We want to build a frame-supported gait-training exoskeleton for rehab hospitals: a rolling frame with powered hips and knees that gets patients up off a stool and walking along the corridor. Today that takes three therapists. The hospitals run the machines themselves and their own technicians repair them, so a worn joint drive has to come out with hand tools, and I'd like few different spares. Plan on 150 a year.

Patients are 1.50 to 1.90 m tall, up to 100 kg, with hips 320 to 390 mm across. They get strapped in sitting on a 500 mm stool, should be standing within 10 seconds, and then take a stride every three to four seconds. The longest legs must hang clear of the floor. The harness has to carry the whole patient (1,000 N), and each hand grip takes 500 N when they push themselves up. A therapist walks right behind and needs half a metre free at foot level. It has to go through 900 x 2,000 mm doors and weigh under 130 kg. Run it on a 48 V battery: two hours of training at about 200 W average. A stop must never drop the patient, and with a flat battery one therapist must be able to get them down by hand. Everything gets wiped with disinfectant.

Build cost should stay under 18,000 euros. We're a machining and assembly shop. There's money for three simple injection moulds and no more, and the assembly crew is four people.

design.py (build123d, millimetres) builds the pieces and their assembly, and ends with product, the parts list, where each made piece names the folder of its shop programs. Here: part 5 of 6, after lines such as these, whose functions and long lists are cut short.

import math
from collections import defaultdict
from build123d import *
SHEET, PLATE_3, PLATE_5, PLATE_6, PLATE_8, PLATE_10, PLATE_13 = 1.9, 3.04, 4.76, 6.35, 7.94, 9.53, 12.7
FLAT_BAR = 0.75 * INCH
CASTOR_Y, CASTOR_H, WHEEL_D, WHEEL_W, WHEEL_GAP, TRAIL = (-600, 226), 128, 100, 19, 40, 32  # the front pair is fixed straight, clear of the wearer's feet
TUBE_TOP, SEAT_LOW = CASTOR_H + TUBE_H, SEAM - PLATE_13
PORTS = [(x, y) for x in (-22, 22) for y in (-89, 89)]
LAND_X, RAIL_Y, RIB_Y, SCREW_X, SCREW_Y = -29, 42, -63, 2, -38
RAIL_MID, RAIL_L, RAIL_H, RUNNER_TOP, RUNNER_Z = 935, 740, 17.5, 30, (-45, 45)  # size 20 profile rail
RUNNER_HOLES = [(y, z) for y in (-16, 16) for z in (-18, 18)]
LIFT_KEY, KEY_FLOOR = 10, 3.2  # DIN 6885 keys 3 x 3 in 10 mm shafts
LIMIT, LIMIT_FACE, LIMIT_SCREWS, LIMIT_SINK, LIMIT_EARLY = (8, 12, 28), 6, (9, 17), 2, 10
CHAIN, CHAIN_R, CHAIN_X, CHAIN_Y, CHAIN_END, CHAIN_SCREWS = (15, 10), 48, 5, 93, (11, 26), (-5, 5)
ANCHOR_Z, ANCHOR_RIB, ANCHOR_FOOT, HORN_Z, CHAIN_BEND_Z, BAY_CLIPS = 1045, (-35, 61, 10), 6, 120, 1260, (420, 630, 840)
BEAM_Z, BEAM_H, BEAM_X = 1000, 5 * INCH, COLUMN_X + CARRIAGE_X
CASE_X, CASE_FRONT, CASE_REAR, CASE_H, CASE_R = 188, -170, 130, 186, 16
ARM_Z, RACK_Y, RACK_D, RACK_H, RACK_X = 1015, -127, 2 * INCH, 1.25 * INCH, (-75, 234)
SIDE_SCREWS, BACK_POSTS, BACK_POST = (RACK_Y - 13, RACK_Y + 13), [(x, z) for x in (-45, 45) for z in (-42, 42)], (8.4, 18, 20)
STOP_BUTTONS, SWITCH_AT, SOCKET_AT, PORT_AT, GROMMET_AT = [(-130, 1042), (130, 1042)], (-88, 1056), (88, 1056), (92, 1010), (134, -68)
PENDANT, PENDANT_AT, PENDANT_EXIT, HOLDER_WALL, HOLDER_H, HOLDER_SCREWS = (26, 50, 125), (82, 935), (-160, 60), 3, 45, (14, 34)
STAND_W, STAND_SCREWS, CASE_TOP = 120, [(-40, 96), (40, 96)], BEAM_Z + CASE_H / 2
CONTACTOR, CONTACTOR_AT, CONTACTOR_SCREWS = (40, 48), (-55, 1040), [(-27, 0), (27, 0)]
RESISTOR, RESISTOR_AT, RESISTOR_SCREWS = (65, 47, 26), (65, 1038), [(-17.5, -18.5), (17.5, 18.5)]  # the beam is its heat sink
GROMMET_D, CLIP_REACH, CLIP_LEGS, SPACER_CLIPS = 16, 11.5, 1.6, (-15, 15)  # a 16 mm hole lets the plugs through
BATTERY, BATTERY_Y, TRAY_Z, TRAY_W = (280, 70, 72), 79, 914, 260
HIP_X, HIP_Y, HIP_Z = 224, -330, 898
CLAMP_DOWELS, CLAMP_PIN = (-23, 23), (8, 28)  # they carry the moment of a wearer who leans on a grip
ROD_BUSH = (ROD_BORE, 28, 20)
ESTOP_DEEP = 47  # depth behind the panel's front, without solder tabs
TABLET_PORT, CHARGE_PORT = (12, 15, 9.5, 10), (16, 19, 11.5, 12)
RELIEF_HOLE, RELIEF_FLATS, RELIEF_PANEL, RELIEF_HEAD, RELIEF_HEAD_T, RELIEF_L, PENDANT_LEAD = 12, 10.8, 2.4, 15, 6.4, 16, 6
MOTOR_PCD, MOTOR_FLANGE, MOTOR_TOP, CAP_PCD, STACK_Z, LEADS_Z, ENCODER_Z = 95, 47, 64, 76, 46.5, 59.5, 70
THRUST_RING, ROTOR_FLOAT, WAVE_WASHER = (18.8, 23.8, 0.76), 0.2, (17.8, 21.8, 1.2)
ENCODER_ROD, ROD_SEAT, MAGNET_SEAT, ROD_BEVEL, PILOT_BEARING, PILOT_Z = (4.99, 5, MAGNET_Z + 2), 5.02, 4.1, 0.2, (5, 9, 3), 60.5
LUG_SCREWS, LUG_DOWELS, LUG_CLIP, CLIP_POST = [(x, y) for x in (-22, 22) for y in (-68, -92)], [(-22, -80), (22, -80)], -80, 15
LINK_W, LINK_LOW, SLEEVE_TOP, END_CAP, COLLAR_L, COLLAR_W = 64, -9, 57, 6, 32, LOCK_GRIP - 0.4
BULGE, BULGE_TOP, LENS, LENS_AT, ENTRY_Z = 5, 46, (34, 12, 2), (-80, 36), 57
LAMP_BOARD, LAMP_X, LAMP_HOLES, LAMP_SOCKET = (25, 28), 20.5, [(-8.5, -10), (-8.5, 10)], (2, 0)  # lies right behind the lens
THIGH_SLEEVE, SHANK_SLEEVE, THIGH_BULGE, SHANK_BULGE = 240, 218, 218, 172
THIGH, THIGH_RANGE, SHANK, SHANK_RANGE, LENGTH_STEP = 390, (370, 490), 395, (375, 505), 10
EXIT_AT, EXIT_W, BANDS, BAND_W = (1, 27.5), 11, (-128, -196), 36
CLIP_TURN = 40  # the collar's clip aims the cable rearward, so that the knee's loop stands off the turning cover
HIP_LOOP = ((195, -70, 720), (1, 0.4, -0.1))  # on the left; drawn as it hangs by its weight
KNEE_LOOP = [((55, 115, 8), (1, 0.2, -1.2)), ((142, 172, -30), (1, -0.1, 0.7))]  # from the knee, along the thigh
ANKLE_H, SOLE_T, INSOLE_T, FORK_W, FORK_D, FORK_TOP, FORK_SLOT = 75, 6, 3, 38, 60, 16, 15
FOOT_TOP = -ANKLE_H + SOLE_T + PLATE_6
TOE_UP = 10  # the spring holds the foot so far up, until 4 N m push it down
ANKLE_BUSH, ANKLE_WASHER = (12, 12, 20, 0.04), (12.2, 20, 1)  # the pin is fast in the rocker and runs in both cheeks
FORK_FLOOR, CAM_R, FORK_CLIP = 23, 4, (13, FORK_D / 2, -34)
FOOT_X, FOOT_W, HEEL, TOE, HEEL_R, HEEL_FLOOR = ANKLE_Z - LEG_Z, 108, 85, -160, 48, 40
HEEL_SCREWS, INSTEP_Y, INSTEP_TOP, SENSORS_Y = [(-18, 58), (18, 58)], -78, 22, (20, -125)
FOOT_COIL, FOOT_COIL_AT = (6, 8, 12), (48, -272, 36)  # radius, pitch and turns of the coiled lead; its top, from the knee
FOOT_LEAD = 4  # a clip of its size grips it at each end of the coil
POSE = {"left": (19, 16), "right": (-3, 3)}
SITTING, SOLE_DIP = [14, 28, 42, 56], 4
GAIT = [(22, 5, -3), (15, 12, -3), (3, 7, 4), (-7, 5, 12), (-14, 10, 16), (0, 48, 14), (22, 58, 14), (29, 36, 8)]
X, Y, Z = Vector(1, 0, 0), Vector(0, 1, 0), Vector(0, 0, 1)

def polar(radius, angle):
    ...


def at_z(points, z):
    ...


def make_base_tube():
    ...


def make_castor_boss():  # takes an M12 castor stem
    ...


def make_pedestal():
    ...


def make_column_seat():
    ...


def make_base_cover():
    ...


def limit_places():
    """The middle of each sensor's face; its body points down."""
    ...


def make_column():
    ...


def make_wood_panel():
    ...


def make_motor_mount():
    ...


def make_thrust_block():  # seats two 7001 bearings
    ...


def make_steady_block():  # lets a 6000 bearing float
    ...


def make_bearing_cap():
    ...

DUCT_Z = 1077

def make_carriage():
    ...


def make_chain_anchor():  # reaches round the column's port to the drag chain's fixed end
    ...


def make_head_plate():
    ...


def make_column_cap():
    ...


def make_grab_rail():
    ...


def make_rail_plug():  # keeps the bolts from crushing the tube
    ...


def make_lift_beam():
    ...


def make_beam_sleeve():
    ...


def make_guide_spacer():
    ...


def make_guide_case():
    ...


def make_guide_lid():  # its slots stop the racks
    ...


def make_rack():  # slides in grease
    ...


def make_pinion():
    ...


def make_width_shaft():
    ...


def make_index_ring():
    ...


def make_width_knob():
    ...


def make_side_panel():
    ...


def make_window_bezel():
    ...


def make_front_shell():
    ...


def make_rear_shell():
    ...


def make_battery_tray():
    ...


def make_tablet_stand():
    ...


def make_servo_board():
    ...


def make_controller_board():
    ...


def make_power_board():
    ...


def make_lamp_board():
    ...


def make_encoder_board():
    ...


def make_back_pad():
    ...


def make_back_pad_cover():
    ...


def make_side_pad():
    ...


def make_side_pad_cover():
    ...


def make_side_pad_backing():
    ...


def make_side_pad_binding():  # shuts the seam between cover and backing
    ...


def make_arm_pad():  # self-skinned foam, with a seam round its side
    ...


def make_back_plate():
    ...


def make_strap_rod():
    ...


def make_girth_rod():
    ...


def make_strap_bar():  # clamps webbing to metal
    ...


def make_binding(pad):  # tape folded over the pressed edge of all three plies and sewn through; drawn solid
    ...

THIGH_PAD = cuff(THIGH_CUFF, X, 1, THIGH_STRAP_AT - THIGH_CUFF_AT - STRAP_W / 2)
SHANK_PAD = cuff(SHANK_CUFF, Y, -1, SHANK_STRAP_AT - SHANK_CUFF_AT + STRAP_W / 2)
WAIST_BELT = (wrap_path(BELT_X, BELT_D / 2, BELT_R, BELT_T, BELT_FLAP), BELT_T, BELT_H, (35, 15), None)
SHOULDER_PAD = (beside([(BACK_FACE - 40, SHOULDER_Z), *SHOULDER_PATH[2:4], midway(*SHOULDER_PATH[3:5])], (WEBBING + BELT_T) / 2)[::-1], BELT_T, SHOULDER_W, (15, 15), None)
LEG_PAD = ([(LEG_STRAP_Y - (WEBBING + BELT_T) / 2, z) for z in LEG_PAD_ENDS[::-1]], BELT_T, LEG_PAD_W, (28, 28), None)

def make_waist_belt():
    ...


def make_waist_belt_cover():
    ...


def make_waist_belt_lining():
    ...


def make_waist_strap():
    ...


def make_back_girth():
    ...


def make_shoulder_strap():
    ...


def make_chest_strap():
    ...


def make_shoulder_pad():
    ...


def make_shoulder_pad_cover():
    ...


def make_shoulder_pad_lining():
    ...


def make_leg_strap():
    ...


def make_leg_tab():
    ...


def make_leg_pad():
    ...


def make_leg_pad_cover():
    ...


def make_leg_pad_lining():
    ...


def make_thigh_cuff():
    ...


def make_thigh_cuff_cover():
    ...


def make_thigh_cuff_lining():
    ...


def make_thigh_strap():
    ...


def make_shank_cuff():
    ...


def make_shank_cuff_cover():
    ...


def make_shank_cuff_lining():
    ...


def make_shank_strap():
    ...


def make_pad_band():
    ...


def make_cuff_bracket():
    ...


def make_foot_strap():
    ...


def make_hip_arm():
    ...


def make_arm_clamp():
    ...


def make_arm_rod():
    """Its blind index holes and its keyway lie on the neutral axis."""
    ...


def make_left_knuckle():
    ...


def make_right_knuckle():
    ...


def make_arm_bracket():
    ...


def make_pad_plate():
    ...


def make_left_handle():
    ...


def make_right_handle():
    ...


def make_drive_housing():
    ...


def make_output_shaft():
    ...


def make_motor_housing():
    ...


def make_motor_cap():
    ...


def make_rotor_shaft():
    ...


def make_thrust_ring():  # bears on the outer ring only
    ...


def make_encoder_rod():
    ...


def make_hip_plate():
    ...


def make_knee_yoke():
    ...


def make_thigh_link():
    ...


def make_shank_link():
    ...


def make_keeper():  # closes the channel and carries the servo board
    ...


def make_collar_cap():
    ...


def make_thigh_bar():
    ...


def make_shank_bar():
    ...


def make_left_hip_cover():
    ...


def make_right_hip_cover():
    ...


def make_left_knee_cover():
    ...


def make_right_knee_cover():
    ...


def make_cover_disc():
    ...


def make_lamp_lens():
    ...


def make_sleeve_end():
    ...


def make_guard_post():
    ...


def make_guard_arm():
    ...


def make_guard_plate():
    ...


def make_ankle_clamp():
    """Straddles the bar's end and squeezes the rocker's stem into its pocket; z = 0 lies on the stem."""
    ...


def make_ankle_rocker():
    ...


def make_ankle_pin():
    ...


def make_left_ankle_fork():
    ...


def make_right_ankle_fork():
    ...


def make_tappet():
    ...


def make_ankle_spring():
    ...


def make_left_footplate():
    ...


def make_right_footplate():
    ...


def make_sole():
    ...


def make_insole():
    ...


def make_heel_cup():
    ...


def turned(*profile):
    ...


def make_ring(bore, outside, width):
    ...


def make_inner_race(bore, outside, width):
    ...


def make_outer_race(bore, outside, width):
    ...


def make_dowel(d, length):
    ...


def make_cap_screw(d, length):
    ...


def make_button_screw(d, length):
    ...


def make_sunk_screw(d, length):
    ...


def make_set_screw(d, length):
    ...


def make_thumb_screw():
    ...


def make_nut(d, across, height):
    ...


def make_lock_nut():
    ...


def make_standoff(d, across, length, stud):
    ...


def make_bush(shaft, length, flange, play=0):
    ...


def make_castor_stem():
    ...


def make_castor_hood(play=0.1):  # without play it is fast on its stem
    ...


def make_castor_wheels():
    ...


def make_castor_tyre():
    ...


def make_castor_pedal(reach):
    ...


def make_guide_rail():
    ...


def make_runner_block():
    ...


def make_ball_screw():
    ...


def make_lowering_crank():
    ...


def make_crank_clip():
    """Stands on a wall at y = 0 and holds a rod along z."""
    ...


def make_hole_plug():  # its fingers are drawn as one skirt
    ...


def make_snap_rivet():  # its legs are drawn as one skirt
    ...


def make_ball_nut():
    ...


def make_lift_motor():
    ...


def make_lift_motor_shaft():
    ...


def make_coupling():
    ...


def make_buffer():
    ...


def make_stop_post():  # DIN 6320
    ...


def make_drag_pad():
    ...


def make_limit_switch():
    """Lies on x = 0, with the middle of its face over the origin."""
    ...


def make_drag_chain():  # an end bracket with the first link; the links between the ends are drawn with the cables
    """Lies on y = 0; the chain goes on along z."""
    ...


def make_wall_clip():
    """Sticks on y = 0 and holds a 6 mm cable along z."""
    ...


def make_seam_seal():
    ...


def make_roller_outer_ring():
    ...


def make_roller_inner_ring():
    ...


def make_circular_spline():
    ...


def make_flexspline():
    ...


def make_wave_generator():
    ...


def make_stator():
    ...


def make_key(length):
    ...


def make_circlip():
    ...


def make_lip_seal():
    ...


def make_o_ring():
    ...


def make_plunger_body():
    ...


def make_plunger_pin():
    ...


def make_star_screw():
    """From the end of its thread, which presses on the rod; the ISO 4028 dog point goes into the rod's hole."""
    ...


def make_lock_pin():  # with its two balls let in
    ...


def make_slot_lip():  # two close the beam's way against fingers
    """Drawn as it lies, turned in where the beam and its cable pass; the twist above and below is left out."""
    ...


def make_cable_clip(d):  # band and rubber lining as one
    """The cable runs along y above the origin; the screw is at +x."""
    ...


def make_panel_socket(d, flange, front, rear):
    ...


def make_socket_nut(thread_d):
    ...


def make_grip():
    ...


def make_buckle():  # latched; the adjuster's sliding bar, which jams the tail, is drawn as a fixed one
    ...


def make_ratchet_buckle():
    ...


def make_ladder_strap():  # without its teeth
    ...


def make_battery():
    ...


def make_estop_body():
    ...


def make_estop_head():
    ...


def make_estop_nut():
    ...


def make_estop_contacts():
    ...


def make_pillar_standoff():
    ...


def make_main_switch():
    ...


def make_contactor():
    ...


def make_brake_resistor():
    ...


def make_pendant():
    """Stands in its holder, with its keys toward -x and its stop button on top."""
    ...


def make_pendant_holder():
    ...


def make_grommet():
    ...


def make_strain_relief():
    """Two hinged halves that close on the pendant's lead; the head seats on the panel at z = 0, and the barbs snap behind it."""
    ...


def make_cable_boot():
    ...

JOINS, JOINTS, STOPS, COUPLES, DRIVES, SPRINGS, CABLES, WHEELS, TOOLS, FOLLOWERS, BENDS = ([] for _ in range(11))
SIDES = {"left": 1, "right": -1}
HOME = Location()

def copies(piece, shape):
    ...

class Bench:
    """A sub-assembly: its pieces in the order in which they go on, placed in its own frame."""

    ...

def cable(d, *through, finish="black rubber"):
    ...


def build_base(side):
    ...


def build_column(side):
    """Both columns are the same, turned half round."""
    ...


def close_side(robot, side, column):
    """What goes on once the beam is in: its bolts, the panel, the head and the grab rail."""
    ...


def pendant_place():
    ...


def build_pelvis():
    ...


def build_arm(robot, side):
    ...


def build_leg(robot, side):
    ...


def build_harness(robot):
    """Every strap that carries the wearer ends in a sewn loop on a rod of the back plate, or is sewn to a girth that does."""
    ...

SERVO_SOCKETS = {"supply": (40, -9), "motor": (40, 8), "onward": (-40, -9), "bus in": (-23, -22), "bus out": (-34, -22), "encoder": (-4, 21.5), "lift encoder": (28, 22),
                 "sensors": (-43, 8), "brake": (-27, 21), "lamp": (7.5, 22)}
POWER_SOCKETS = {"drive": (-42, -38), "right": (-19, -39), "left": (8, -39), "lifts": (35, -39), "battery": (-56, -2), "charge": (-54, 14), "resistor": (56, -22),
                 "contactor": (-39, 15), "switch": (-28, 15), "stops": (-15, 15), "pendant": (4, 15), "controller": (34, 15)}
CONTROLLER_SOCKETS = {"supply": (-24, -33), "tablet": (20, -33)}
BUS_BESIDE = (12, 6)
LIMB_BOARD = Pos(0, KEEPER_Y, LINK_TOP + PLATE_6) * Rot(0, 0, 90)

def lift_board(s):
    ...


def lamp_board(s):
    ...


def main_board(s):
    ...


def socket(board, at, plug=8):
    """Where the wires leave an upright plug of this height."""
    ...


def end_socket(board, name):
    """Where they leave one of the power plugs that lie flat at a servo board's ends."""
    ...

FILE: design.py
def wire_pelvis(case):
    power = {name: socket(main_board(-1), at, 14 if name == "drive" else 9) for name, at in POWER_SOCKETS.items()}
    via, contacts, pack, over = case.via, CASE_REAR - ESTOP_DEEP, TRAY_Z + SHEET / 2 + BATTERY[2], CASE_TOP - 13
    studs = [(CONTACTOR_AT[0] + x, -FLAT_BAR / 2 - CONTACTOR[1] - 4, CONTACTOR_AT[1] + 4) for x in (10, -10)]
    cable(6, via((studs[0][0], 90, pack), Z), via((studs[0][0], 40, over), -Y), via((studs[0][0], -30, over), -Y), via(studs[0], -Z))
    cable(6, via(studs[1], Z), via((studs[1][0], -30, over), Y), via((-70, 40, over), Y), via((-97, 70, 1068), (-1, 0, -0.5)), via(power["drive"], -Y))
    cable(6, via((power["drive"][0], 70, pack), Z), via((power["drive"][0], 70, 1020), Z), via(power["drive"], -Y))
    cable(3, via((power["battery"][0], 55, pack), Z), via(power["battery"], -Y))
    cable(2, via(power["contactor"], Y), via((-108, 46, 1030), Z), via((-84, 10, over - 6), -Y), via((-78, -30, 1058), -Z), via((CONTACTOR_AT[0] - 19, -30, 1046), (1, 0, -1)))
    cable(3, via(power["resistor"], Y), via((-12, 46, 1056), Z), via((0, 10, over - 4), -Y), via((10, -24, 1056), -Z), via((RESISTOR_AT[0] - RESISTOR[0] / 2, -24, RESISTOR_AT[1]), X))
    cable(4, via((SOCKET_AT[0], CASE_REAR - SHEET - CHARGE_PORT[3], SOCKET_AT[1]), -Y), via((0, 76, 1046), -X), via((-105, 58, 1004), -X), via(power["charge"], -Y))
    cable(4, via((SWITCH_AT[0], CASE_REAR - 17.1, SWITCH_AT[1]), -Y), via(power["switch"], -Y))
    cable(4, via((STOP_BUTTONS[0][0] - 6, contacts, 1030), -Y), via(power["stops"], -Y))
    cable(4, via((STOP_BUTTONS[0][0] + 6, contacts, 1034), -Y), via((-100, 60, 1034), X), via((100, 60, 1034), X), via((STOP_BUTTONS[1][0] - 6, contacts, 1034), Y))
    cable(4, via(power["controller"], Y), via((0, 56, 1032), (1, 0, 0.5)), via(socket(main_board(1), CONTROLLER_SOCKETS["supply"]), -Y))
    cable(4, via((PORT_AT[0], CASE_REAR - SHEET - TABLET_PORT[3], PORT_AT[1]), -Y), via(socket(main_board(1), CONTROLLER_SOCKETS["tablet"]), -Y))
    cable(5, via(power["lifts"], Y), via((-22, 60, 1066), (1, 0, 0.5)), via((10, 20, over), (0.3, -1, 0)), via((70, -60, 1040), (1, 0, -1)), via((118, -52, 980), (1, 0.4, -0.6)),
          via((135, -34, 969), Y), via(end_socket(lift_board(1), "supply"), -X))
    cable(5, via(end_socket(lift_board(1), "onward"), -X), via(end_socket(lift_board(-1), "supply"), -X))
    for branch in ("right", "left", "lifts"):  # the signal wires leave each hybrid cable behind its power plug
        (x, y), (at_x, _, at_z) = POWER_SOCKETS[branch], power[branch]
        cable(2, via(power[branch], Y), via((at_x + 6, 44, at_z - 3), (1, 0, -0.5)), via(socket(main_board(-1), (x + BUS_BESIDE[0], y + BUS_BESIDE[1]), 6), -Y))
    bus = lambda s, name: socket(lift_board(s), SERVO_SOCKETS[f"bus {name}"], 6)
    cable(2, via((135, -34, 969), (-1, 0, -0.3)), via((64, -36, 954), -X), via(bus(1, "in"), Y))
    cable(2, via(bus(1, "out"), -Y), via((24, -36, 954), -X), via((-81, -36, 954), -X), via(bus(-1, "in"), Y))
    (x, y), lead = PENDANT_EXIT, pendant_place().position  # its loop reaches the wearer's hands and feet
    cable(PENDANT_LEAD, via(power["pendant"], Y), via((-110, 50, 1002), -X), via((x, y, 970), -Z), via((x, y, 890), -Z), via((x, -20, 540), -Z), via((x - 18, -20, 515), -X),
          via((x - 36, -20, 540), Z), via((lead.X, lead.Y, 900), Z), via(tuple(lead), Z), finish="#b9bbb8 plastic")

def wire_column(column, side):
    """Motor, brake and encoder share one hybrid chain cable, which bends at eight diameters; the limit switches join it at the motor."""
    s, via, case = SIDES[side], column.via, Bench("case", HOME, "lift").via
    start = end_socket(lift_board(s), "motor")
    gathered, moving = case((s * GROMMET_AT[0], GROMMET_AT[1] + 2 * CLIP_REACH, ARM_Z + SPACER_CLIPS[1]), Z), CHAIN_Y - 2 * CHAIN_R
    cable(4, case(start, X), case((start[0] + 14, -35, start[2] + 2), -Y), *[case((-80, -58, 996), -X)] * (s < 0), gathered)
    links = [via((CHAIN_X, moving, BEAM_Z + HORN_Z + CHAIN_END[1]), Z, "lift"), via((CHAIN_X, moving, CHAIN_BEND_Z), Z),  # the bend follows by half the lift
             via((CHAIN_X, CHAIN_Y - CHAIN_R, CHAIN_BEND_Z + CHAIN_R), Y), via((CHAIN_X, CHAIN_Y, CHAIN_BEND_Z), -Z), via((CHAIN_X, CHAIN_Y, ANCHOR_Z + CHAIN_END[1]), -Z)]
    cable(CHAIN[1], *links, finish="black plastic")
    cable(6, gathered, case((s * 150, -12, DUCT_Z), (s, 0.8, 0)), case((s * 176, 0, DUCT_Z), X * s), via((-27, moving, DUCT_Z), X, "lift"),
          via((CHAIN_X, moving, BEAM_Z + HORN_Z - CHAIN_END[0]), Z, "lift"), *links,
          via((CHAIN_X, CHAIN_Y, 370), -Z), via((SCREW_X, 38, 315), -Y), via((SCREW_X, SCREW_Y + 26, 315), -Y))
    for name in ("brake", "lift encoder", "sensors"):
        cable(2, case(socket(lift_board(s), SERVO_SOCKETS[name]), -Y), gathered)
    for z, x, end in zip(limit_places(), (LAND_X + 8, LAND_X + 4.3), (320, 310)):
        tail, beside_land = z + LIMIT_FACE - LIMIT[2], RIB_Y - CLIP_REACH
        cable(3, via((LAND_X + LIMIT[0] / 2, RIB_Y - 3, tail), -Z), via((x, beside_land, tail - 20), -Z), via((x, beside_land, 400), -Z), via((2, -86, end + 25), -Z),
              via((SCREW_X, SCREW_Y - 26, end), Y))


def wire_leg(robot, thigh, shank, foot, s, mount, slider):
    """A hybrid cable's jacket ends at its clip; from there its wires run singly to their plugs."""
    plug = {name: socket(LIMB_BOARD, at, 6) for name, at in SERVO_SOCKETS.items()}
    supply, motor, onward = (end_socket(LIMB_BOARD, name) for name in ("supply", "motor", "onward"))

    def way_in(limb):
        return [limb.via((s * 72, 3, ENTRY_Z), X * -s), limb.via((s * 58.7, 0, ENTRY_Z), (-s, -0.45, 0)), limb.via((s * 43, -25, ENTRY_Z), (-s * 0.5, -0.87, 0)),
                limb.via((s * 24, -44, 52), (-s * 0.7, -0.7, -0.25)), *[limb.via((s * CLIP_REACH, LUG_CLIP + y, 47.5), -Y) for y in (8, -7)]]

    def way_out(limb, sleeve):
        clip, aim = Pos(0, -sleeve - COLLAR_L / 2, EXIT_AT[1]) * Rot(0, 0, s * CLIP_TURN), -Y.rotate(Axis.Z, s * CLIP_TURN)
        return [limb.via((s * EXIT_AT[0], END_CAP / 2 - sleeve, EXIT_AT[1]), aim - Y),
                *[limb.via((clip * Pos(s * CLIP_REACH, y)).position, aim + Z * rise) for y, rise in ((6, 0), (-6, 0.1))]]

    def hanging(bench, point, body):
        """Nothing holds a service loop at this point: it is drawn with the body that it follows most nearly."""
        return bench.via(*[(s * x, y, z) for x, y, z in point], body)

    for limb in (thigh, shank):
        cable(4, limb.via((0, -33, LEADS_Z), -Y), limb.via((0, -42, LEADS_Z), -Y), limb.via((-s * 5, -56, 51), (-s * 0.4, -1, -0.8)), limb.via((-s * 10, -80, 36), (0, -1, -0.3)), limb.via(motor, -Y))
        cable(1, limb.via((0, -20, ENCODER_Z + 2.3), -Y), limb.via((0, -30, ENCODER_Z + 2.3), -Y), limb.via((-6, -50, 60), (-0.2, -0.5, -1)), limb.via((-12, -70, 40), -Y),
              limb.via((-19, -146, 40), -Y), limb.via(socket(LIMB_BOARD, SERVO_SOCKETS["encoder"], 1), -Z))
        cable(2, limb.via(plug["lamp"], Z), limb.via((-18, -134, 51.5), (s + 1, 2, 0)), limb.via((s * 21, -92, 51), (s + 1, 4, 0)), limb.via(socket(lamp_board(s), LAMP_SOCKET, 6), -Z))
        cable(2, way_in(limb)[-1], limb.via(supply, -Y))
        cable(2, way_in(limb)[-1], limb.via((12, -140, 47), -Y), limb.via(plug["bus in"], -Z))
    branch = "left" if s > 0 else "right"
    start, x, y, low = socket(main_board(-1), POWER_SOCKETS[branch], 9), s * GROMMET_AT[0], GROMMET_AT[1], BEAM_Z - CASE_H / 2
    case = lambda at, way: robot.via(at, way, "lift")
    # The hip's service loop hangs free from the case's grommet to the hip cover's boot, with a clip behind each
    cable(6, case(start, Y), case((start[0] + s * 14, 58, 1066), (s, 0, 1)), case((start[0] + s * 28, 37, 1080), -Y), case((start[0] + s * 28, 0, 1080), -Y),
          case((s * 115, y + 4, 1066), (s * 0.6, -0.3, -0.6)), case((x, y, ARM_Z), -Z),
          case((x, y, low + 8), -Z), case((x, y, low - 16), -Z), hanging(robot, HIP_LOOP, mount), *way_in(thigh))
    leaving = way_out(thigh, THIGH_SLEEVE)
    cable(2, thigh.via(onward, -Y), leaving[0])
    cable(2, thigh.via(plug["bus out"], Z), thigh.via((12, -200, 45), -Y), leaving[0])
    # The knee's service loop stands free from the collar's clip to the knee cover's boot, with a clip behind that
    knee = thigh.aside("knee", Pos(0, -THIGH))
    cable(6, *leaving, *[hanging(knee, point, body) for point, body in zip(KNEE_LOOP, (thigh.body, slider))], *way_in(shank))
    (radius, pitch, turns), top, coil = FOOT_COIL, Vector(s * FOOT_COIL_AT[0], *FOOT_COIL_AT[1:]), []
    for quarter in range(4 * turns + 1):  # the coil stretches with the shank
        out = (X * -s).rotate(Axis.Y, 90 * quarter)
        coil.append(shank.via(tuple(top + out * radius - Y * (pitch * quarter / 4)), Y.cross(out) * (2 * math.pi * radius) - Y * pitch))
    held = (s * (FORK_CLIP[0] - CLIP_REACH), FORK_CLIP[1] + 4.3)
    splice = foot.via((-s * (FOOT_X - FOOT_W / 2 + 6), 39, FOOT_TOP + 2.5), X * -s)
    cable(FOOT_LEAD, shank.via(plug["sensors"], (0, -1, 0.6)), *way_out(shank, SHANK_SLEEVE), *coil, *[foot.via((*held, FORK_CLIP[2] + z), -Z) for z in (8, -8)],
          foot.via((-s * 18, 38, FOOT_TOP + 2.5), X * -s), splice)
    for y, beside_it in zip(SENSORS_Y, (22, 34)):  # film tails under the insole
        cable(0.3, foot.via((s * (11 - FOOT_X), y, FOOT_TOP + 0.15), X * s), foot.via((s * (beside_it - FOOT_X), y + 11, FOOT_TOP + 0.15), Y),
              foot.via((s * (beside_it - FOOT_X), 36, FOOT_TOP + 0.15), Y), [*splice[:2], foot.way(X * s)])


def sitting(hip, knee):
    return stance(hip, knee, hip, knee)


def stance(*angles):
    """Joint values for true hip and knee flexion, left and then right."""
    names = [(f"{side} {joint}", POSE[side][k]) for side in SIDES for k, joint in enumerate(("hip", "knee"))]
    return {name: angle - drawn for (name, drawn), angle in zip(names, angles)}


def ankles(left, right):
    """Joint values for true dorsiflexion; the wearer's feet move the ankles."""
    return {"left ankle": left - TOE_UP, "right ankle": right - TOE_UP}


def sole_drop(hip, knee, ankle):
    """From the hip's axis down to the lowest point of the sole."""
    pitch = math.radians(hip - knee + ankle)
    return polar(THIGH, hip)[0] + polar(SHANK, hip - knee)[0] + ANKLE_H * math.cos(pitch) + max(y * math.sin(pitch) for y in (HEEL, TOE))


def ankle_ahead(hip, knee, _):
    return polar(THIGH, hip)[1] + polar(SHANK, hip - knee)[1]


def on_the_floor(left, right):
    """Both legs' angles, and the lift that keeps the lower sole at the floor; between two poses it dips by SOLE_DIP."""
    return {"lift": round(max(sole_drop(*left), sole_drop(*right)) + SOLE_DIP - HIP_Z), **stance(*left[:2], *right[:2]), **ankles(left[2], right[2])}


def training():
    show = [{"move": on_the_floor(*[(hip, hip + 4, 4)] * 2), "seconds": 0.4} for hip in SITTING + SITTING[-2::-1]]
    rolled, half = 0, len(GAIT) // 2
    for phase in range(2, len(GAIT) + 3):
        show.append({"move": {"roll": round(rolled), **on_the_floor(GAIT[phase % len(GAIT)], GAIT[(phase + half) % len(GAIT)])}, "seconds": 0.4})
        rolled += ankle_ahead(*GAIT[phase % half]) - ankle_ahead(*GAIT[phase % half + 1])
    return show + [{"move": {"lift": 0, **stance(*POSE["left"], *POSE["right"]), **ankles(TOE_UP, TOE_UP)}, "seconds": 0.6}]


def from_the_frame(body="frame"):
    return [found for joint in JOINTS if joint["on"] == body for found in [joint, *from_the_frame(joint["moves"])]]


def build_robot():
    robot, stands, columns = Bench("robot", HOME, "frame"), {}, {}
    for side in SIDES:
        stands[side], columns[side] = build_base(side), build_column(side)
        stands[side].take(columns[side], Z)
        stands[side].fit("Cap screw M10x30", at_z(PORTS, SEAT_LOW), -Z, 180)
    robot.take(build_pelvis())
    for side, s in SIDES.items():
        robot.take(stands[side], X * s)
        close_side(robot, side, columns[side])
    for side in SIDES:
        build_arm(robot, side)
        build_leg(robot, side)
    build_harness(robot)
    return robot.steps


def thread(male, d, pitch, start, end):
    return {"male": male, "d": d, "pitch": pitch, "from": start, "to": end}


if __name__ == "__main__":
    order = build_robot()
    assembly = Compound(children=[
        *copies("Base tube", make_base_tube()),  # Base tube
        *copies("Castor boss", make_castor_boss()),  # Castor boss
        *copies("Pedestal", make_pedestal()),  # Pedestal
        *copies("Column seat", make_column_seat()),  # Column seat
        *copies("Base cover", make_base_cover()),  # Base cover
        *copies("Column", make_column()),  # Column
        *copies("Rail plug", make_rail_plug()),  # Rail plug
        *copies("Strap bar", make_strap_bar()),  # Strap bar
        *copies("Wood panel", make_wood_panel()),  # Wood panel
        *copies("Motor mount", make_motor_mount()),  # Motor mount
        *copies("Thrust block", make_thrust_block()),  # Thrust block
        *copies("Steady block", make_steady_block()),  # Steady block
        *copies("Bearing cap", make_bearing_cap()),  # Bearing cap
        *copies("Carriage", make_carriage()),  # Carriage
        *copies("Chain anchor", make_chain_anchor()),  # Chain anchor
        *copies("Head plate", make_head_plate()),  # Head plate
        *copies("Column cap", make_column_cap()),  # Column cap
        *copies("Grab rail", make_grab_rail()),  # Grab rail
        *copies("Lift beam", make_lift_beam()),  # Lift beam
        *copies("Beam sleeve", make_beam_sleeve()),  # Beam sleeve
        *copies("Guide spacer", make_guide_spacer()),  # Guide spacer
        *copies("Guide case", make_guide_case()),  # Guide case
        *copies("Guide lid", make_guide_lid()),  # Guide lid
        *copies("Rack", make_rack()),  # Rack
        *copies("Pinion", make_pinion()),  # Pinion
        *copies("Width shaft", make_width_shaft()),  # Width shaft
        *copies("Index ring", make_index_ring()),  # Index ring
        *copies("Width knob", make_width_knob()),  # Width knob
        *copies("Side panel", make_side_panel()),  # Side panel
        *copies("Window bezel", make_window_bezel()),  # Window bezel
        *copies("Front shell", make_front_shell()),  # Front shell
        *copies("Rear shell", make_rear_shell()),  # Rear shell
        *copies("Battery tray", make_battery_tray()),  # Battery tray
        *copies("Tablet stand", make_tablet_stand()),  # Tablet stand
        *copies("Servo board", make_servo_board()),  # Servo board
        *copies("Controller board", make_controller_board()),  # Controller board
        *copies("Power board", make_power_board()),  # Power board
        *copies("Lamp board", make_lamp_board()),  # Lamp board
        *copies("Encoder board", make_encoder_board()),  # Encoder board
        *copies("Back plate", make_back_plate()),  # Back plate
        *copies("Strap rod", make_strap_rod()),  # Strap rod
        *copies("Girth rod", make_girth_rod()),  # Girth rod
        *copies("Back pad", make_back_pad()),  # Back pad
        *copies("Side pad", make_side_pad()),  # Side pad
        *copies("Back pad cover", make_back_pad_cover()),  # Back pad cover
        *copies("Side pad cover", make_side_pad_cover()),  # Side pad cover
        *copies("Side pad backing", make_side_pad_backing()),  # Side pad backing
        *copies("Side pad binding", make_side_pad_binding()),  # Side pad binding
        *copies("Arm pad", make_arm_pad()),  # Arm pad
        *copies("Shoulder pad", make_shoulder_pad()),  # Shoulder pad
        *copies("Shoulder pad cover", make_shoulder_pad_cover()),  # Shoulder pad cover
        *copies("Shoulder pad lining", make_shoulder_pad_lining()),  # Shoulder pad lining
        *copies("Shoulder pad binding", make_binding(SHOULDER_PAD)),  # Shoulder pad binding
        *copies("Waist belt", make_waist_belt()),  # Waist belt
        *copies("Waist belt cover", make_waist_belt_cover()),  # Waist belt cover
        *copies("Waist belt lining", make_waist_belt_lining()),  # Waist belt lining
        *copies("Waist belt binding", make_binding(WAIST_BELT)),  # Waist belt binding
        *copies("Waist strap", make_waist_strap()),  # Waist strap
        *copies("Shoulder strap", make_shoulder_strap()),  # Shoulder strap
        *copies("Back girth", make_back_girth()),  # Back girth
        *copies("Chest strap", make_chest_strap()),  # Chest strap
        *copies("Leg tab", make_leg_tab()),  # Leg tab
        *copies("Leg pad", make_leg_pad()),  # Leg pad
        *copies("Leg pad cover", make_leg_pad_cover()),  # Leg pad cover
        *copies("Leg pad lining", make_leg_pad_lining()),  # Leg pad lining
        *copies("Leg pad binding", make_binding(LEG_PAD)),  # Leg pad binding
        *copies("Leg strap", make_leg_strap()),  # Leg strap
        *copies("Thigh cuff", make_thigh_cuff()),  # Thigh cuff
        *copies("Thigh cuff cover", make_thigh_cuff_cover()),  # Thigh cuff cover
        *copies("Thigh cuff lining", make_thigh_cuff_lining()),  # Thigh cuff lining
        *copies("Thigh cuff binding", make_binding(THIGH_PAD)),  # Thigh cuff binding
        *copies("Thigh strap", make_thigh_strap()),  # Thigh strap
        *copies("Shank cuff", make_shank_cuff()),  # Shank cuff
        *copies("Shank cuff cover", make_shank_cuff_cover()),  # Shank cuff cover
        *copies("Shank cuff lining", make_shank_cuff_lining()),  # Shank cuff lining
        *copies("Shank cuff binding", make_binding(SHANK_PAD)),  # Shank cuff binding
        *copies("Shank strap", make_shank_strap()),  # Shank strap
        *copies("Pad band", make_pad_band()),  # Pad band
        *copies("Foot strap", make_foot_strap()),  # Foot strap
        *copies("Cuff bracket", make_cuff_bracket()),  # Cuff bracket
        *copies("Hip arm", make_hip_arm()),  # Hip arm
        *copies("Arm clamp", make_arm_clamp()),  # Arm clamp
        *copies("Arm rod", make_arm_rod()),  # Arm rod
        *copies("Left knuckle", make_left_knuckle()),  # Left knuckle
        *copies("Right knuckle", make_right_knuckle()),  # Right knuckle
        *copies("Arm bracket", make_arm_bracket()),  # Arm bracket
        *copies("Pad plate", make_pad_plate()),  # Pad plate
        *copies("Left handle", make_left_handle()),  # Left handle
        *copies("Right handle", make_right_handle()),  # Right handle
        *copies("Drive housing", make_drive_housing()),  # Drive housing
        *copies("Output shaft", make_output_shaft()),  # Output shaft
        *copies("Motor housing", make_motor_housing()),  # Motor housing
        *copies("Motor cap", make_motor_cap()),  # Motor cap
        *copies("Rotor shaft", make_rotor_shaft()),  # Rotor shaft
        *copies("Thrust ring", make_thrust_ring()),  # Thrust ring
        *copies("Encoder rod", make_encoder_rod()),  # Encoder rod
        *copies("Hip plate", make_hip_plate()),  # Hip plate
        *copies("Knee yoke", make_knee_yoke()),  # Knee yoke
        *copies("Thigh link", make_thigh_link()),  # Thigh link
        *copies("Shank link", make_shank_link()),  # Shank link
        *copies("Keeper", make_keeper()),  # Keeper
        *copies("Collar cap", make_collar_cap()),  # Collar cap
        *copies("Thigh bar", make_thigh_bar()),  # Thigh bar
        *copies("Shank bar", make_shank_bar()),  # Shank bar
        *copies("Left hip cover", make_left_hip_cover()),  # Left hip cover
        *copies("Left knee cover", make_left_knee_cover()),  # Left knee cover
        *copies("Right hip cover", make_right_hip_cover()),  # Right hip cover
        *copies("Right knee cover", make_right_knee_cover()),  # Right knee cover
        *copies("Cover disc", make_cover_disc()),  # Cover disc
        *copies("Lamp lens", make_lamp_lens()),  # Lamp lens
        *copies("Sleeve end", make_sleeve_end()),  # Sleeve end
        *copies("Guard post", make_guard_post()),  # Guard post
        *copies("Guard arm", make_guard_arm()),  # Guard arm
        *copies("Guard plate", make_guard_plate()),  # Guard plate
        *copies("Ankle clamp", make_ankle_clamp()),  # Ankle clamp
        *copies("Ankle rocker", make_ankle_rocker()),  # Ankle rocker
        *copies("Ankle pin", make_ankle_pin()),  # Ankle pin
        *copies("Tappet", make_tappet()),  # Tappet
        *copies("Left ankle fork", make_left_ankle_fork()),  # Left ankle fork
        *copies("Right ankle fork", make_right_ankle_fork()),  # Right ankle fork
        *copies("Ankle spring", make_ankle_spring()),  # Ankle spring
        *copies("Left footplate", make_left_footplate()),  # Left footplate
        *copies("Right footplate", make_right_footplate()),  # Right footplate
        *copies("Sole", make_sole()),  # Sole
        *copies("Insole", make_insole()),  # Insole
        *copies("Heel cup", make_heel_cup()),  # Heel cup
        *copies("Castor stem", make_castor_stem()),  # Castor stem
        *copies("Castor hood", make_castor_hood()),  # Castor hood
        *copies("Brake pedal", make_castor_pedal(55)),  # Brake pedal
        *copies("Steer pedal", make_castor_pedal(52)),  # Steer pedal
        *copies("Castor wheels", make_castor_wheels()),  # Castor wheels
        *copies("Castor tyre", make_castor_tyre()),  # Castor tyre
        *copies("Fixed castor stem", make_castor_stem()),  # Fixed castor stem
        *copies("Fixed castor hood", make_castor_hood(0)),  # Fixed castor hood
        *copies("Fixed castor pedal", make_castor_pedal(55)),  # Fixed castor pedal
        *copies("Fixed castor wheels", make_castor_wheels()),  # Fixed castor wheels
        *copies("Fixed castor tyre", make_castor_tyre()),  # Fixed castor tyre
        *copies("Guide rail", make_guide_rail()),  # Guide rail
        *copies("Runner block", make_runner_block()),  # Runner block
        *copies("Ball screw", make_ball_screw()),  # Ball screw
        *copies("Ball nut", make_ball_nut()),  # Ball nut
        *copies("Thrust bearing outer ring", make_outer_race(12, 28, 8)),  # Thrust bearing outer ring
        *copies("Thrust bearing inner ring", make_inner_race(12, 28, 8)),  # Thrust bearing inner ring
        *copies("Steady bearing outer ring", make_outer_race(10, 26, 8)),  # Steady bearing outer ring
        *copies("Steady bearing inner ring", make_inner_race(10, 26, 8)),  # Steady bearing inner ring
        *copies("Lift motor", make_lift_motor()),  # Lift motor
        *copies("Lift motor shaft", make_lift_motor_shaft()),  # Lift motor shaft
        *copies("Coupling", make_coupling()),  # Coupling
        *copies("Buffer", make_buffer()),  # Buffer
        *copies("Stop post", make_stop_post()),  # Stop post
        *copies("Drag chain", make_drag_chain()),  # Drag chain
        *copies("Wall clip", make_wall_clip()),  # Wall clip
        *copies("Seam seal", make_seam_seal()),  # Seam seal
        *copies("Drag pad", make_drag_pad()),  # Drag pad
        *copies("Limit switch", make_limit_switch()),  # Limit switch
        *copies("Lowering crank", make_lowering_crank()),  # Lowering crank
        *copies("Crank clip", make_crank_clip()),  # Crank clip
        *copies("Crank plug", make_hole_plug()),  # Crank plug
        *copies("Snap rivet", make_snap_rivet()),  # Snap rivet
        *copies("Blind plug", make_hole_plug()),  # Blind plug
        *copies("Output bearing outer ring", make_roller_outer_ring()),  # Output bearing outer ring
        *copies("Output bearing inner ring", make_roller_inner_ring()),  # Output bearing inner ring
        *copies("Circular spline", make_circular_spline()),  # Circular spline
        *copies("Flexspline", make_flexspline()),  # Flexspline
        *copies("Wave generator", make_wave_generator()),  # Wave generator
        *copies("Motor stator", make_stator()),  # Motor stator
        *copies("Motor rotor", make_ring(40, 49.8, 10)),  # Motor rotor
        *copies("Rotor bearing outer ring", make_outer_race(15, 24, 5)),  # Rotor bearing outer ring
        *copies("Rotor bearing inner ring", make_inner_race(15, 24, 5)),  # Rotor bearing inner ring
        *copies("Pilot bearing outer ring", make_outer_race(*PILOT_BEARING)),  # Pilot bearing outer ring
        *copies("Pilot bearing inner ring", make_inner_race(*PILOT_BEARING)),  # Pilot bearing inner ring
        *copies("Wave washer", make_ring(*WAVE_WASHER)),  # Wave washer
        *copies("Lip seal", make_lip_seal()),  # Lip seal
        *copies("O-ring", make_o_ring()),  # O-ring
        *copies("Key", make_key(6)),  # Key
        *copies("Lift key", make_key(LIFT_KEY)),  # Lift key
        *copies("Circlip", make_circlip()),  # Circlip
        *copies("Output magnet", make_ring(0, 4, 2)),  # Output magnet
        *copies("Rotor magnet ring", make_ring(12, 20, 2)),  # Rotor magnet ring
        *copies("Plunger body", make_plunger_body()),  # Plunger body
        *copies("Plunger pin", make_plunger_pin()),  # Plunger pin
        *copies("Star screw", make_star_screw()),  # Star screw
        *copies("Lock pin", make_lock_pin()),  # Lock pin
        *copies("Cable clip 6", make_cable_clip(6)),  # Cable clip 6
        *copies("Cable clip 4", make_cable_clip(4)),  # Cable clip 4
        *copies("Left slot lip", make_slot_lip()),  # Left slot lip
        *copies("Right slot lip", mirror(make_slot_lip(), Plane.XZ)),  # Right slot lip
        *copies("Washer M5", make_ring(5.3, 10, 1)),  # Washer M5
        *copies("Rod seal", turned((2.45, 0), (2.9, 0), (3.2, 1.3), (3.8, 1.3), (3.8, 0), (4.5, 0), (4.5, 2), (2.9, 2))),  # Rod seal
        *copies("Tablet socket", make_panel_socket(*TABLET_PORT)),  # Tablet socket
        *copies("Tablet socket nut", make_socket_nut(TABLET_PORT[0])),  # Tablet socket nut
        *copies("Ladder strap", make_ladder_strap()),  # Ladder strap
        *copies("Thumb screw", make_thumb_screw()),  # Thumb screw
        *copies("Grip", make_grip()),  # Grip
        *copies("Ankle bush", make_bush(*ANKLE_BUSH)),  # Ankle bush
        *copies("Ankle washer", make_ring(*ANKLE_WASHER)),  # Ankle washer
        *copies("Bush 8", make_bush(8, 10, 15)),  # Bush 8
        *copies("Rod bush", make_ring(*ROD_BUSH)),  # Rod bush
        *copies("Sole sensor", make_ring(0, 25, 0.3)),  # Sole sensor
        *copies("Buckle", make_buckle()),  # Buckle
        *copies("Ratchet buckle", make_ratchet_buckle()),  # Ratchet buckle
        *copies("Battery", make_battery()),  # Battery
        *copies("Contactor", make_contactor()),  # Contactor
        *copies("Brake resistor", make_brake_resistor()),  # Brake resistor
        *copies("Pendant", make_pendant()),  # Pendant
        *copies("Pendant holder", make_pendant_holder()),  # Pendant holder
        *copies("Stop button body", make_estop_body()),  # Stop button body
        *copies("Stop button head", make_estop_head()),  # Stop button head
        *copies("Stop button nut", make_estop_nut()),  # Stop button nut
        *copies("Stop button contacts", make_estop_contacts()),  # Stop button contacts
        *copies("Main switch", make_main_switch()),  # Main switch
        *copies("Charge socket", make_panel_socket(*CHARGE_PORT)),  # Charge socket
        *copies("Charge socket nut", make_socket_nut(CHARGE_PORT[0])),  # Charge socket nut
        *copies("Grommet", make_grommet()),  # Grommet
        *copies("Strain relief", make_strain_relief()),  # Strain relief
        *copies("Cable boot", make_cable_boot()),  # Cable boot
        *copies("Standoff M3", make_pillar_standoff()),  # Standoff M3
        *copies("Standoff M5", make_standoff(5, 8, CLIP_POST, 8)),  # Standoff M5
        *copies("Back spacer", make_ring(*BACK_POST)),  # Back spacer
        *copies("Lock nut M12", make_lock_nut()),  # Lock nut M12
        *copies("Nut M4", make_nut(4, 7, 3.2)),  # Nut M4
        *copies("Dowel 3x10", make_dowel(3, 10)),  # Dowel 3x10
        *copies("Dowel 5x20", make_dowel(5, 20)),  # Dowel 5x20
        *copies("Dowel 5x30", make_dowel(5, 30)),  # Dowel 5x30
        *copies("Dowel 6x20", make_dowel(6, 20)),  # Dowel 6x20
        *copies("Dowel 8x28", make_dowel(*CLAMP_PIN)),  # Dowel 8x28
        *copies("Stop pin 5x16", make_dowel(5, 16)),  # Stop pin 5x16
        *copies("Cross pin 3x12", make_dowel(3, 12)),  # Cross pin 3x12
        *copies("Button screw M2.5x6", make_button_screw(2.5, 6)),  # Button screw M2.5x6
        *copies("Button screw M3x5", make_button_screw(3, 5)),  # Button screw M3x5
        *copies("Button screw M3x8", make_button_screw(3, 8)),  # Button screw M3x8
        *copies("Button screw M3x10", make_button_screw(3, 10)),  # Button screw M3x10
        *copies("Button screw M3x12", make_button_screw(3, 12)),  # Button screw M3x12
        *copies("Button screw M4x8", make_button_screw(4, 8)),  # Button screw M4x8
        *copies("Button screw M4x10", make_button_screw(4, 10)),  # Button screw M4x10
        *copies("Button screw M4x16", make_button_screw(4, 16)),  # Button screw M4x16
        *copies("Button screw M6x16", make_button_screw(6, 16)),  # Button screw M6x16
        *copies("Button screw M6x20", make_button_screw(6, 20)),  # Button screw M6x20
        *copies("Button screw M6x25", make_button_screw(6, 25)),  # Button screw M6x25
        *copies("Cap screw M3x8", make_cap_screw(3, 8)),  # Cap screw M3x8
        *copies("Cap screw M3x10", make_cap_screw(3, 10)),  # Cap screw M3x10
        *copies("Cap screw M3x12", make_cap_screw(3, 12)),  # Cap screw M3x12
        *copies("Cap screw M4x10", make_cap_screw(4, 10)),  # Cap screw M4x10
        *copies("Cap screw M4x16", make_cap_screw(4, 16)),  # Cap screw M4x16
        *copies("Cap screw M4x25", make_cap_screw(4, 25)),  # Cap screw M4x25
        *copies("Cap screw M5x8", make_cap_screw(5, 8)),  # Cap screw M5x8
        *copies("Cap screw M5x10", make_cap_screw(5, 10)),  # Cap screw M5x10
        *copies("Cap screw M5x16", make_cap_screw(5, 16)),  # Cap screw M5x16
        *copies("Cap screw M5x20", make_cap_screw(5, 20)),  # Cap screw M5x20
        *copies("Cap screw M6x16", make_cap_screw(6, 16)),  # Cap screw M6x16
        *copies("Cap screw M6x25", make_cap_screw(6, 25)),  # Cap screw M6x25
        *copies("Cap screw M6x35", make_cap_screw(6, 35)),  # Cap screw M6x35
        *copies("Cap screw M6x50", make_cap_screw(6, 50)),  # Cap screw M6x50
        *copies("Cap screw M6x60", make_cap_screw(6, 60)),  # Cap screw M6x60
        *copies("Cap screw M8x30", make_cap_screw(8, 30)),  # Cap screw M8x30
        *copies("Cap screw M8x45", make_cap_screw(8, 45)),  # Cap screw M8x45
        *copies("Cap screw M8x110", make_cap_screw(8, 110)),  # Cap screw M8x110
        *copies("Cap screw M10x30", make_cap_screw(10, 30)),  # Cap screw M10x30
        *copies("Set screw M5x6", make_set_screw(5, 6)),  # Set screw M5x6
        *copies("Set screw M6x6", make_set_screw(6, 6)),  # Set screw M6x6
        *copies("Set screw M8x16", make_set_screw(8, 16)),  # Set screw M8x16
        *copies("Set screw M4x16", make_set_screw(4, 16)),  # Set screw M4x16
        *copies("Sunk screw M3x8", make_sunk_screw(3, 8)),  # Sunk screw M3x8
        *copies("Sunk screw M4x8", make_sunk_screw(4, 8)),  # Sunk screw M4x8
        *copies("Sunk screw M4x10", make_sunk_screw(4, 10)),  # Sunk screw M4x10
        *copies("Sunk screw M5x16", make_sunk_screw(5, 16)),  # Sunk screw M5x16
        *copies("Sunk screw M5x20", make_sunk_screw(5, 20)),  # Sunk screw M5x20
        *copies("Sunk screw M5x25", make_sunk_screw(5, 25)),  # Sunk screw M5x25
        *copies("Sunk screw M6x40", make_sunk_screw(6, 40)),  # Sunk screw M6x40
        *copies("Sunk screw M8x35", make_sunk_screw(8, 35)),  # Sunk screw M8x35
    ])

    product = {
        "name": "Frame-supported gait-training exoskeleton",
        "yearly": 150,
        "pieces": {
            "Base tube": {"folder": "base_tube", "material": "mild steel S235", "finish": "#a9adad paint"},
            "Castor boss": {"folder": "castor_boss", "material": "mild steel S235", "finish": "#a9adad paint"},

            "Pedestal": {"folder": "pedestal", "material": "mild steel S235", "finish": "#a9adad paint"},
            "Column seat": {"folder": "column_seat", "material": "mild steel S235", "finish": "#a9adad paint"},
            "Base cover": {"folder": "base_cover", "material": "ABS", "finish": "#d6d7d4 plastic"},
            "Column": {"folder": "column", "material": "aluminium 6063-T6", "finish": "#f1f1ef paint"},
            "Rail plug": {"folder": "rail_plug", "material": "aluminium 6061-T6", "finish": "aluminium"},
            "Strap bar": {"folder": "strap_bar", "material": "stainless steel 304", "finish": "stainless steel"},
            "Wood panel": {"folder": "wood_panel", "material": "plywood", "finish": "oak"},
            "Motor mount": {"folder": "motor_mount", "material": "aluminium 6061-T6", "finish": "aluminium"},
            "Thrust block": {"folder": "thrust_block", "material": "aluminium 6061-T6", "finish": "aluminium"},
            "Steady block": {"folder": "steady_block", "material": "aluminium 6061-T6", "finish": "aluminium"},
            "Bearing cap": {"folder": "bearing_cap", "material": "aluminium 5052-H32", "finish": "aluminium"},
            "Carriage": {"folder": "carriage", "material": "aluminium 6061-T6", "finish": "aluminium"},
            "Chain anchor": {"folder": "chain_anchor", "material": "aluminium 6061-T6", "finish": "aluminium"},
            "Head plate": {"folder": "head_plate", "material": "aluminium 6061-T6", "finish": "aluminium"},
            "Column cap": {"folder": "column_cap", "material": "ABS", "finish": "#d9dadb plastic"},
            "Grab rail": {"folder": "grab_rail", "material": "stainless steel 304", "finish": "polished stainless steel"},
            "Lift beam": {"folder": "lift_beam", "material": "aluminium 6061-T6", "finish": "aluminium"},
            "Beam sleeve": {"folder": "beam_sleeve", "material": "aluminium 6063-T6", "finish": "#a9adad paint"},
            "Guide spacer": {"folder": "guide_spacer", "material": "aluminium 6061-T6", "finish": "aluminium"},
            "Guide case": {"folder": "guide_case", "material": "aluminium 6061-T6", "finish": "dark grey anodised"},
            "Guide lid": {"folder": "guide_lid", "material": "aluminium 6061-T6", "finish": "dark grey anodised"},
            "Rack": {"folder": "rack", "material": "aluminium 7075-T6", "finish": "aluminium"},
            "Pinion": {"folder": "pinion", "material": "steel C45", "finish": "blackened steel"},
            "Width shaft": {"folder": "width_shaft", "material": "stainless steel 303", "finish": "stainless steel"},
            "Index ring": {"folder": "index_ring", "material": "aluminium 7075-T6", "finish": "dark grey anodised"},
            "Width knob": {"folder": "width_knob", "material": "aluminium 6061-T6", "finish": "black anodised"},
            "Side panel": {"folder": "side_panel", "material": "aluminium 6061-T6", "finish": "#f1f1ef paint"},
            "Window bezel": {"folder": "window_bezel", "material": "ABS", "finish": "#5d6164 plastic"},
            "Front shell": {"folder": "front_shell", "material": "aluminium 5052-H32", "finish": "#f1f1ef paint"},
            "Rear shell": {"folder": "rear_shell", "material": "aluminium 5052-H32", "finish": "#f1f1ef paint"},
            "Battery tray": {"folder": "battery_tray", "material": "aluminium 5052-H32", "finish": "aluminium"},
            "Tablet stand": {"folder": "tablet_stand", "material": "aluminium 5052-H32", "finish": "#f1f1ef paint"},
            "Servo board": {"folder": "servo_board", "material": "FR4", "finish": "green"},
            "Controller board": {"folder": "controller_board", "material": "FR4", "finish": "green"},
            "Power board": {"folder": "power_board", "material": "FR4", "finish": "green"},
            "Lamp board": {"folder": "lamp_board", "material": "FR4", "finish": "green"},
            "Encoder board": {"folder": "encoder_board", "material": "FR4", "finish": "green"},
            "Back plate": {"folder": "back_plate", "material": "aluminium 6061-T6", "finish": "black anodised"},
            "Strap rod": {"folder": "strap_rod", "material": "stainless steel 420", "finish": "stainless steel"},
            "Girth rod": {"folder": "girth_rod", "material": "stainless steel 420", "finish": "stainless steel"},
            "Back pad": {"folder": "back_pad", "material": "foam", "finish": "#18181a fabric"},
            "Side pad": {"folder": "side_pad", "material": "foam", "finish": "#18181a fabric"},
            "Back pad cover": {"folder": "back_pad_cover", "material": "fabric", "finish": "#18181a fabric"},
            "Side pad cover": {"folder": "side_pad_cover", "material": "fabric", "finish": "#18181a fabric"},
            "Side pad backing": {"folder": "side_pad_backing", "material": "fabric", "finish": "#18181a fabric"},
            "Side pad binding": {"bought": "polyester binding tape 25 mm for the side pad", "material": "fabric", "finish": "#0e0e10 fabric", "grams": 3},
            "Arm pad": {"folder": "arm_pad", "material": "foam", "finish": "#35373b plastic"},
            "Shoulder pad": {"folder": "shoulder_pad", "material": "foam", "finish": "#18181a foam"},
            "Shoulder pad cover": {"folder": "shoulder_pad_cover", "material": "fabric", "finish": "#18181a fabric"},
            "Shoulder pad lining": {"folder": "shoulder_pad_lining", "material": "fabric", "finish": "#18181a fabric"},
            "Shoulder pad binding": {"bought": "polyester binding tape 25 mm for the shoulder pad", "material": "fabric", "finish": "#0e0e10 fabric", "grams": 5},
            "Waist belt": {"folder": "waist_belt", "material": "foam", "finish": "#18181a foam"},
            "Waist belt cover": {"folder": "waist_belt_cover", "material": "fabric", "finish": "#18181a fabric"},
            "Waist belt lining": {"folder": "waist_belt_lining", "material": "fabric", "finish": "#18181a fabric"},
            "Waist belt binding": {"bought": "polyester binding tape 25 mm for the waist belt", "material": "fabric", "finish": "#0e0e10 fabric", "grams": 18},
            "Waist strap": {"folder": "waist_strap", "material": "fabric", "finish": "#26262a fabric"},
            "Shoulder strap": {"folder": "shoulder_strap", "material": "fabric", "finish": "#26262a fabric"},
            "Back girth": {"folder": "back_girth", "material": "fabric", "finish": "#26262a fabric"},
            "Chest strap": {"folder": "chest_strap", "material": "fabric", "finish": "#26262a fabric"},
            "Leg tab": {"folder": "leg_tab", "material": "fabric", "finish": "#26262a fabric"},
            "Leg pad": {"folder": "leg_pad", "material": "foam", "finish": "#18181a foam"},
            "Leg pad cover": {"folder": "leg_pad_cover", "material": "fabric", "finish": "#18181a fabric"},
            "Leg pad lining": {"folder": "leg_pad_lining", "material": "fabric", "finish": "#18181a fabric"},
            "Leg pad binding": {"bought": "polyester binding tape 25 mm for the leg pad", "material": "fabric", "finish": "#0e0e10 fabric", "grams": 10},
            "Leg strap": {"folder": "leg_strap", "material": "fabric", "finish": "#26262a fabric"},
            "Thigh cuff": {"folder": "thigh_cuff", "material": "foam", "finish": "#18181a foam"},
            "Thigh cuff cover": {"folder": "thigh_cuff_cover", "material": "fabric", "finish": "#18181a fabric"},
            "Thigh cuff lining": {"folder": "thigh_cuff_lining", "material": "fabric", "finish": "#18181a fabric"},
            "Thigh cuff binding": {"bought": "polyester binding tape 25 mm for the thigh cuff", "material": "fabric", "finish": "#0e0e10 fabric", "grams": 8},
            "Thigh strap": {"folder": "thigh_strap", "material": "fabric", "finish": "#26262a fabric"},
            "Shank cuff": {"folder": "shank_cuff", "material": "foam", "finish": "#18181a foam"},
            "Shank cuff cover": {"folder": "shank_cuff_cover", "material": "fabric", "finish": "#18181a fabric"},
            "Shank cuff lining": {"folder": "shank_cuff_lining", "material": "fabric", "finish": "#18181a fabric"},
            "Shank cuff binding": {"bought": "polyester binding tape 25 mm for the shank cuff", "material": "fabric", "finish": "#0e0e10 fabric", "grams": 8},
            "Shank strap": {"folder": "shank_strap", "material": "fabric", "finish": "#26262a fabric"},
            "Pad band": {"folder": "pad_band", "material": "fabric", "finish": "#18181a fabric"},
            "Foot strap": {"folder": "foot_strap", "material": "fabric", "finish": "#18181a fabric"},
            "Cuff bracket": {"folder": "cuff_bracket", "material": "aluminium 5052-H32", "finish": "black anodised"},
            "Hip arm": {"folder": "hip_arm", "material": "aluminium 6061-T6", "finish": "#f1f1ef paint"},
            "Arm clamp": {"folder": "arm_clamp", "material": "aluminium 6061-T6", "finish": "#d6d7d4 paint"},
            "Arm rod": {"folder": "arm_rod", "material": "aluminium 7075-T6", "finish": "aluminium"},
            "Left knuckle": {"folder": "left_knuckle", "material": "aluminium 6061-T6", "finish": "#d6d7d4 paint"},
            "Right knuckle": {"folder": "right_knuckle", "material": "aluminium 6061-T6", "finish": "#d6d7d4 paint"},
            "Arm bracket": {"folder": "arm_bracket", "material": "aluminium 6061-T6", "finish": "#f1f1ef paint"},
            "Pad plate": {"folder": "pad_plate", "material": "aluminium 6061-T6", "finish": "black anodised"},
            "Left handle": {"folder": "left_handle", "material": "stainless steel 304", "finish": "polished stainless steel"},
            "Right handle": {"folder": "right_handle", "material": "stainless steel 304", "finish": "polished stainless steel"},
            "Drive housing": {"folder": "drive_housing", "material": "aluminium 7075-T6", "finish": "black anodised"},
            "Output shaft": {"folder": "output_shaft", "material": "stainless steel 420", "finish": "stainless steel"},
            "Motor housing": {"folder": "motor_housing", "material": "aluminium 6061-T6", "finish": "aluminium"},
            "Motor cap": {"folder": "motor_cap", "material": "aluminium 6061-T6", "finish": "aluminium"},
            "Rotor shaft": {"folder": "rotor_shaft", "material": "stainless steel 303", "finish": "stainless steel"},
            "Thrust ring": {"folder": "thrust_ring", "material": "stainless steel 304", "finish": "stainless steel"},
            "Encoder rod": {"folder": "encoder_rod", "material": "brass C360", "finish": "brass"},
            "Hip plate": {"folder": "hip_plate", "material": "aluminium 7075-T6", "finish": "black anodised"},
            "Knee yoke": {"folder": "knee_yoke", "material": "aluminium 7075-T6", "finish": "black anodised"},
            "Thigh link": {"folder": "thigh_link", "material": "aluminium 6061-T6", "finish": "black anodised"},
            "Shank link": {"folder": "shank_link", "material": "aluminium 6061-T6", "finish": "black anodised"},
            "Keeper": {"folder": "keeper", "material": "aluminium 6061-T6", "finish": "black anodised"},
            "Collar cap": {"folder": "collar_cap", "material": "aluminium 6061-T6", "finish": "black anodised"},
            "Thigh bar": {"folder": "thigh_bar", "material": "aluminium 7075-T6", "finish": "black anodised"},
            "Shank bar": {"folder": "shank_bar", "material": "aluminium 7075-T6", "finish": "black anodised"},
            "Left hip cover": {"folder": "left_hip_cover", "material": "PA12", "finish": "#f1f1ef paint"},
            "Left knee cover": {"folder": "left_knee_cover", "material": "PA12", "finish": "#f1f1ef paint"},
            "Right hip cover": {"folder": "right_hip_cover", "material": "PA12", "finish": "#f1f1ef paint"},
            "Right knee cover": {"folder": "right_knee_cover", "material": "PA12", "finish": "#f1f1ef paint"},
            "Cover disc": {"folder": "cover_disc", "material": "aluminium 5052-H32", "finish": "#d3d6da paint"},
            "Lamp lens": {"folder": "lamp_lens", "material": "acrylic", "finish": "#3db4f0 plastic"},
            "Sleeve end": {"folder": "sleeve_end", "material": "acrylic", "finish": "#9aa3a8 plastic"},
            "Guard post": {"folder": "guard_post", "material": "aluminium 6061-T6", "finish": "black anodised"},
            "Guard arm": {"folder": "guard_arm", "material": "aluminium 7075-T6", "finish": "#3b3f46 paint"},
            "Guard plate": {"folder": "guard_plate", "material": "aluminium 6061-T6", "finish": "black anodised"},
            "Ankle clamp": {"folder": "ankle_clamp", "material": "aluminium 6061-T6", "finish": "black anodised"},
            "Ankle rocker": {"folder": "ankle_rocker", "material": "alloy steel 42CrMo4", "finish": "nickel"},
            "Ankle pin": {"folder": "ankle_pin", "material": "stainless steel 420", "finish": "ground steel"},
            "Tappet": {"folder": "tappet", "material": "steel C45", "finish": "blackened steel"},
            "Left ankle fork": {"folder": "left_ankle_fork", "material": "aluminium 7075-T6", "finish": "#77746e anodised"},
            "Right ankle fork": {"folder": "right_ankle_fork", "material": "aluminium 7075-T6", "finish": "#77746e anodised"},
            "Ankle spring": {"folder": "ankle_spring", "material": "spring steel", "finish": "steel"},
            "Left footplate": {"folder": "left_footplate", "material": "aluminium 7075-T6", "finish": "black anodised"},
            "Right footplate": {"folder": "right_footplate", "material": "aluminium 7075-T6", "finish": "black anodised"},
            "Sole": {"folder": "sole", "material": "rubber", "finish": "black rubber"},
            "Insole": {"folder": "insole", "material": "rubber", "finish": "black rubber"},
            "Heel cup": {"folder": "heel_cup", "material": "PP", "finish": "black plastic"},
            "Castor stem": {"bought": "twin-wheel medical castor 100, stem M12 x 25 with 10 mm hexagon socket, brake and direction lock, 110 kg", "material": "steel", "finish": "zinc steel", "grams": 110, "threads": [thread(True, 12, 1.75, (0, 0, CASTOR_H), (0, 0, CASTOR_H + 25))]},
            "Castor hood": {"bought": "twin-wheel medical castor 100, stem M12 x 25 with 10 mm hexagon socket, brake and direction lock, 110 kg", "material": "PA6-GF30", "finish": "#dcdcd8 plastic", "grams": 330},
            "Brake pedal": {"bought": "twin-wheel medical castor 100, stem M12 x 25 with 10 mm hexagon socket, brake and direction lock, 110 kg", "material": "PA6", "finish": "#e8552d plastic", "grams": 12},
            "Steer pedal": {"bought": "twin-wheel medical castor 100, stem M12 x 25 with 10 mm hexagon socket, brake and direction lock, 110 kg", "material": "PA6", "finish": "#35b57a plastic", "grams": 10},
            "Castor wheels": {"bought": "twin-wheel medical castor 100, stem M12 x 25 with 10 mm hexagon socket, brake and direction lock, 110 kg", "material": "PA6", "finish": "#e4e2dd plastic", "grams": 240},
            "Castor tyre": {"bought": "twin-wheel medical castor 100, stem M12 x 25 with 10 mm hexagon socket, brake and direction lock, 110 kg", "material": "polyurethane", "finish": "#777c82 plastic", "grams": 40},
            "Fixed castor stem": {"bought": "fixed twin-wheel medical castor 100, hood clamped on its stem, stem M12 x 25 with 10 mm hexagon socket, brake, 110 kg", "material": "steel", "finish": "zinc steel", "grams": 110, "threads": [thread(True, 12, 1.75, (0, 0, CASTOR_H), (0, 0, CASTOR_H + 25))]},
            "Fixed castor hood": {"bought": "fixed twin-wheel medical castor 100, hood clamped on its stem, stem M12 x 25 with 10 mm hexagon socket, brake, 110 kg", "material": "PA6-GF30", "finish": "#dcdcd8 plastic", "grams": 330},
            "Fixed castor pedal": {"bought": "fixed twin-wheel medical castor 100, hood clamped on its stem, stem M12 x 25 with 10 mm hexagon socket, brake, 110 kg", "material": "PA6", "finish": "#e8552d plastic", "grams": 12},
            "Fixed castor wheels": {"bought": "fixed twin-wheel medical castor 100, hood clamped on its stem, stem M12 x 25 with 10 mm hexagon socket, brake, 110 kg", "material": "PA6", "finish": "#e4e2dd plastic", "grams": 240},
            "Fixed castor tyre": {"bought": "fixed twin-wheel medical castor 100, hood clamped on its stem, stem M12 x 25 with 10 mm hexagon socket, brake, 110 kg", "material": "polyurethane", "finish": "#777c82 plastic", "grams": 40},
            "Guide rail": {"bought": "profile rail and carriage 20, standard, 740 long, two carriages, 17.8 kN", "material": "bearing steel", "finish": "ground steel", "grams": 1630},
            "Runner block": {"bought": "profile rail and carriage 20, standard, 740 long, two carriages, 17.8 kN", "material": "bearing steel", "finish": "ground steel", "grams": 300, "threads": [thread(False, 5, 0.8, (RUNNER_TOP, y, z), (RUNNER_TOP - 6, y, z)) for y, z in RUNNER_HOLES]},
            "Ball screw": {"bought": "ball screw and nut 16 x 10, thread 635 long, 10.8 kN, keyway in the drive end, 8 mm hexagon on the other", "material": "bearing steel", "finish": "bright steel", "grams": 1005, "threads": [thread(True, 12, 1, (0, 0, -15), (0, 0, -30))]},
            "Ball nut": {"bought": "ball screw and nut 16 x 10, thread 635 long, 10.8 kN, keyway in the drive end, 8 mm hexagon on the other", "material": "bearing steel", "finish": "grey steel", "grams": 220},
            "Thrust bearing outer ring": {"bought": "angular contact ball bearing 7001, 12 x 28 x 8", "material": "bearing steel", "finish": "steel", "grams": 15},
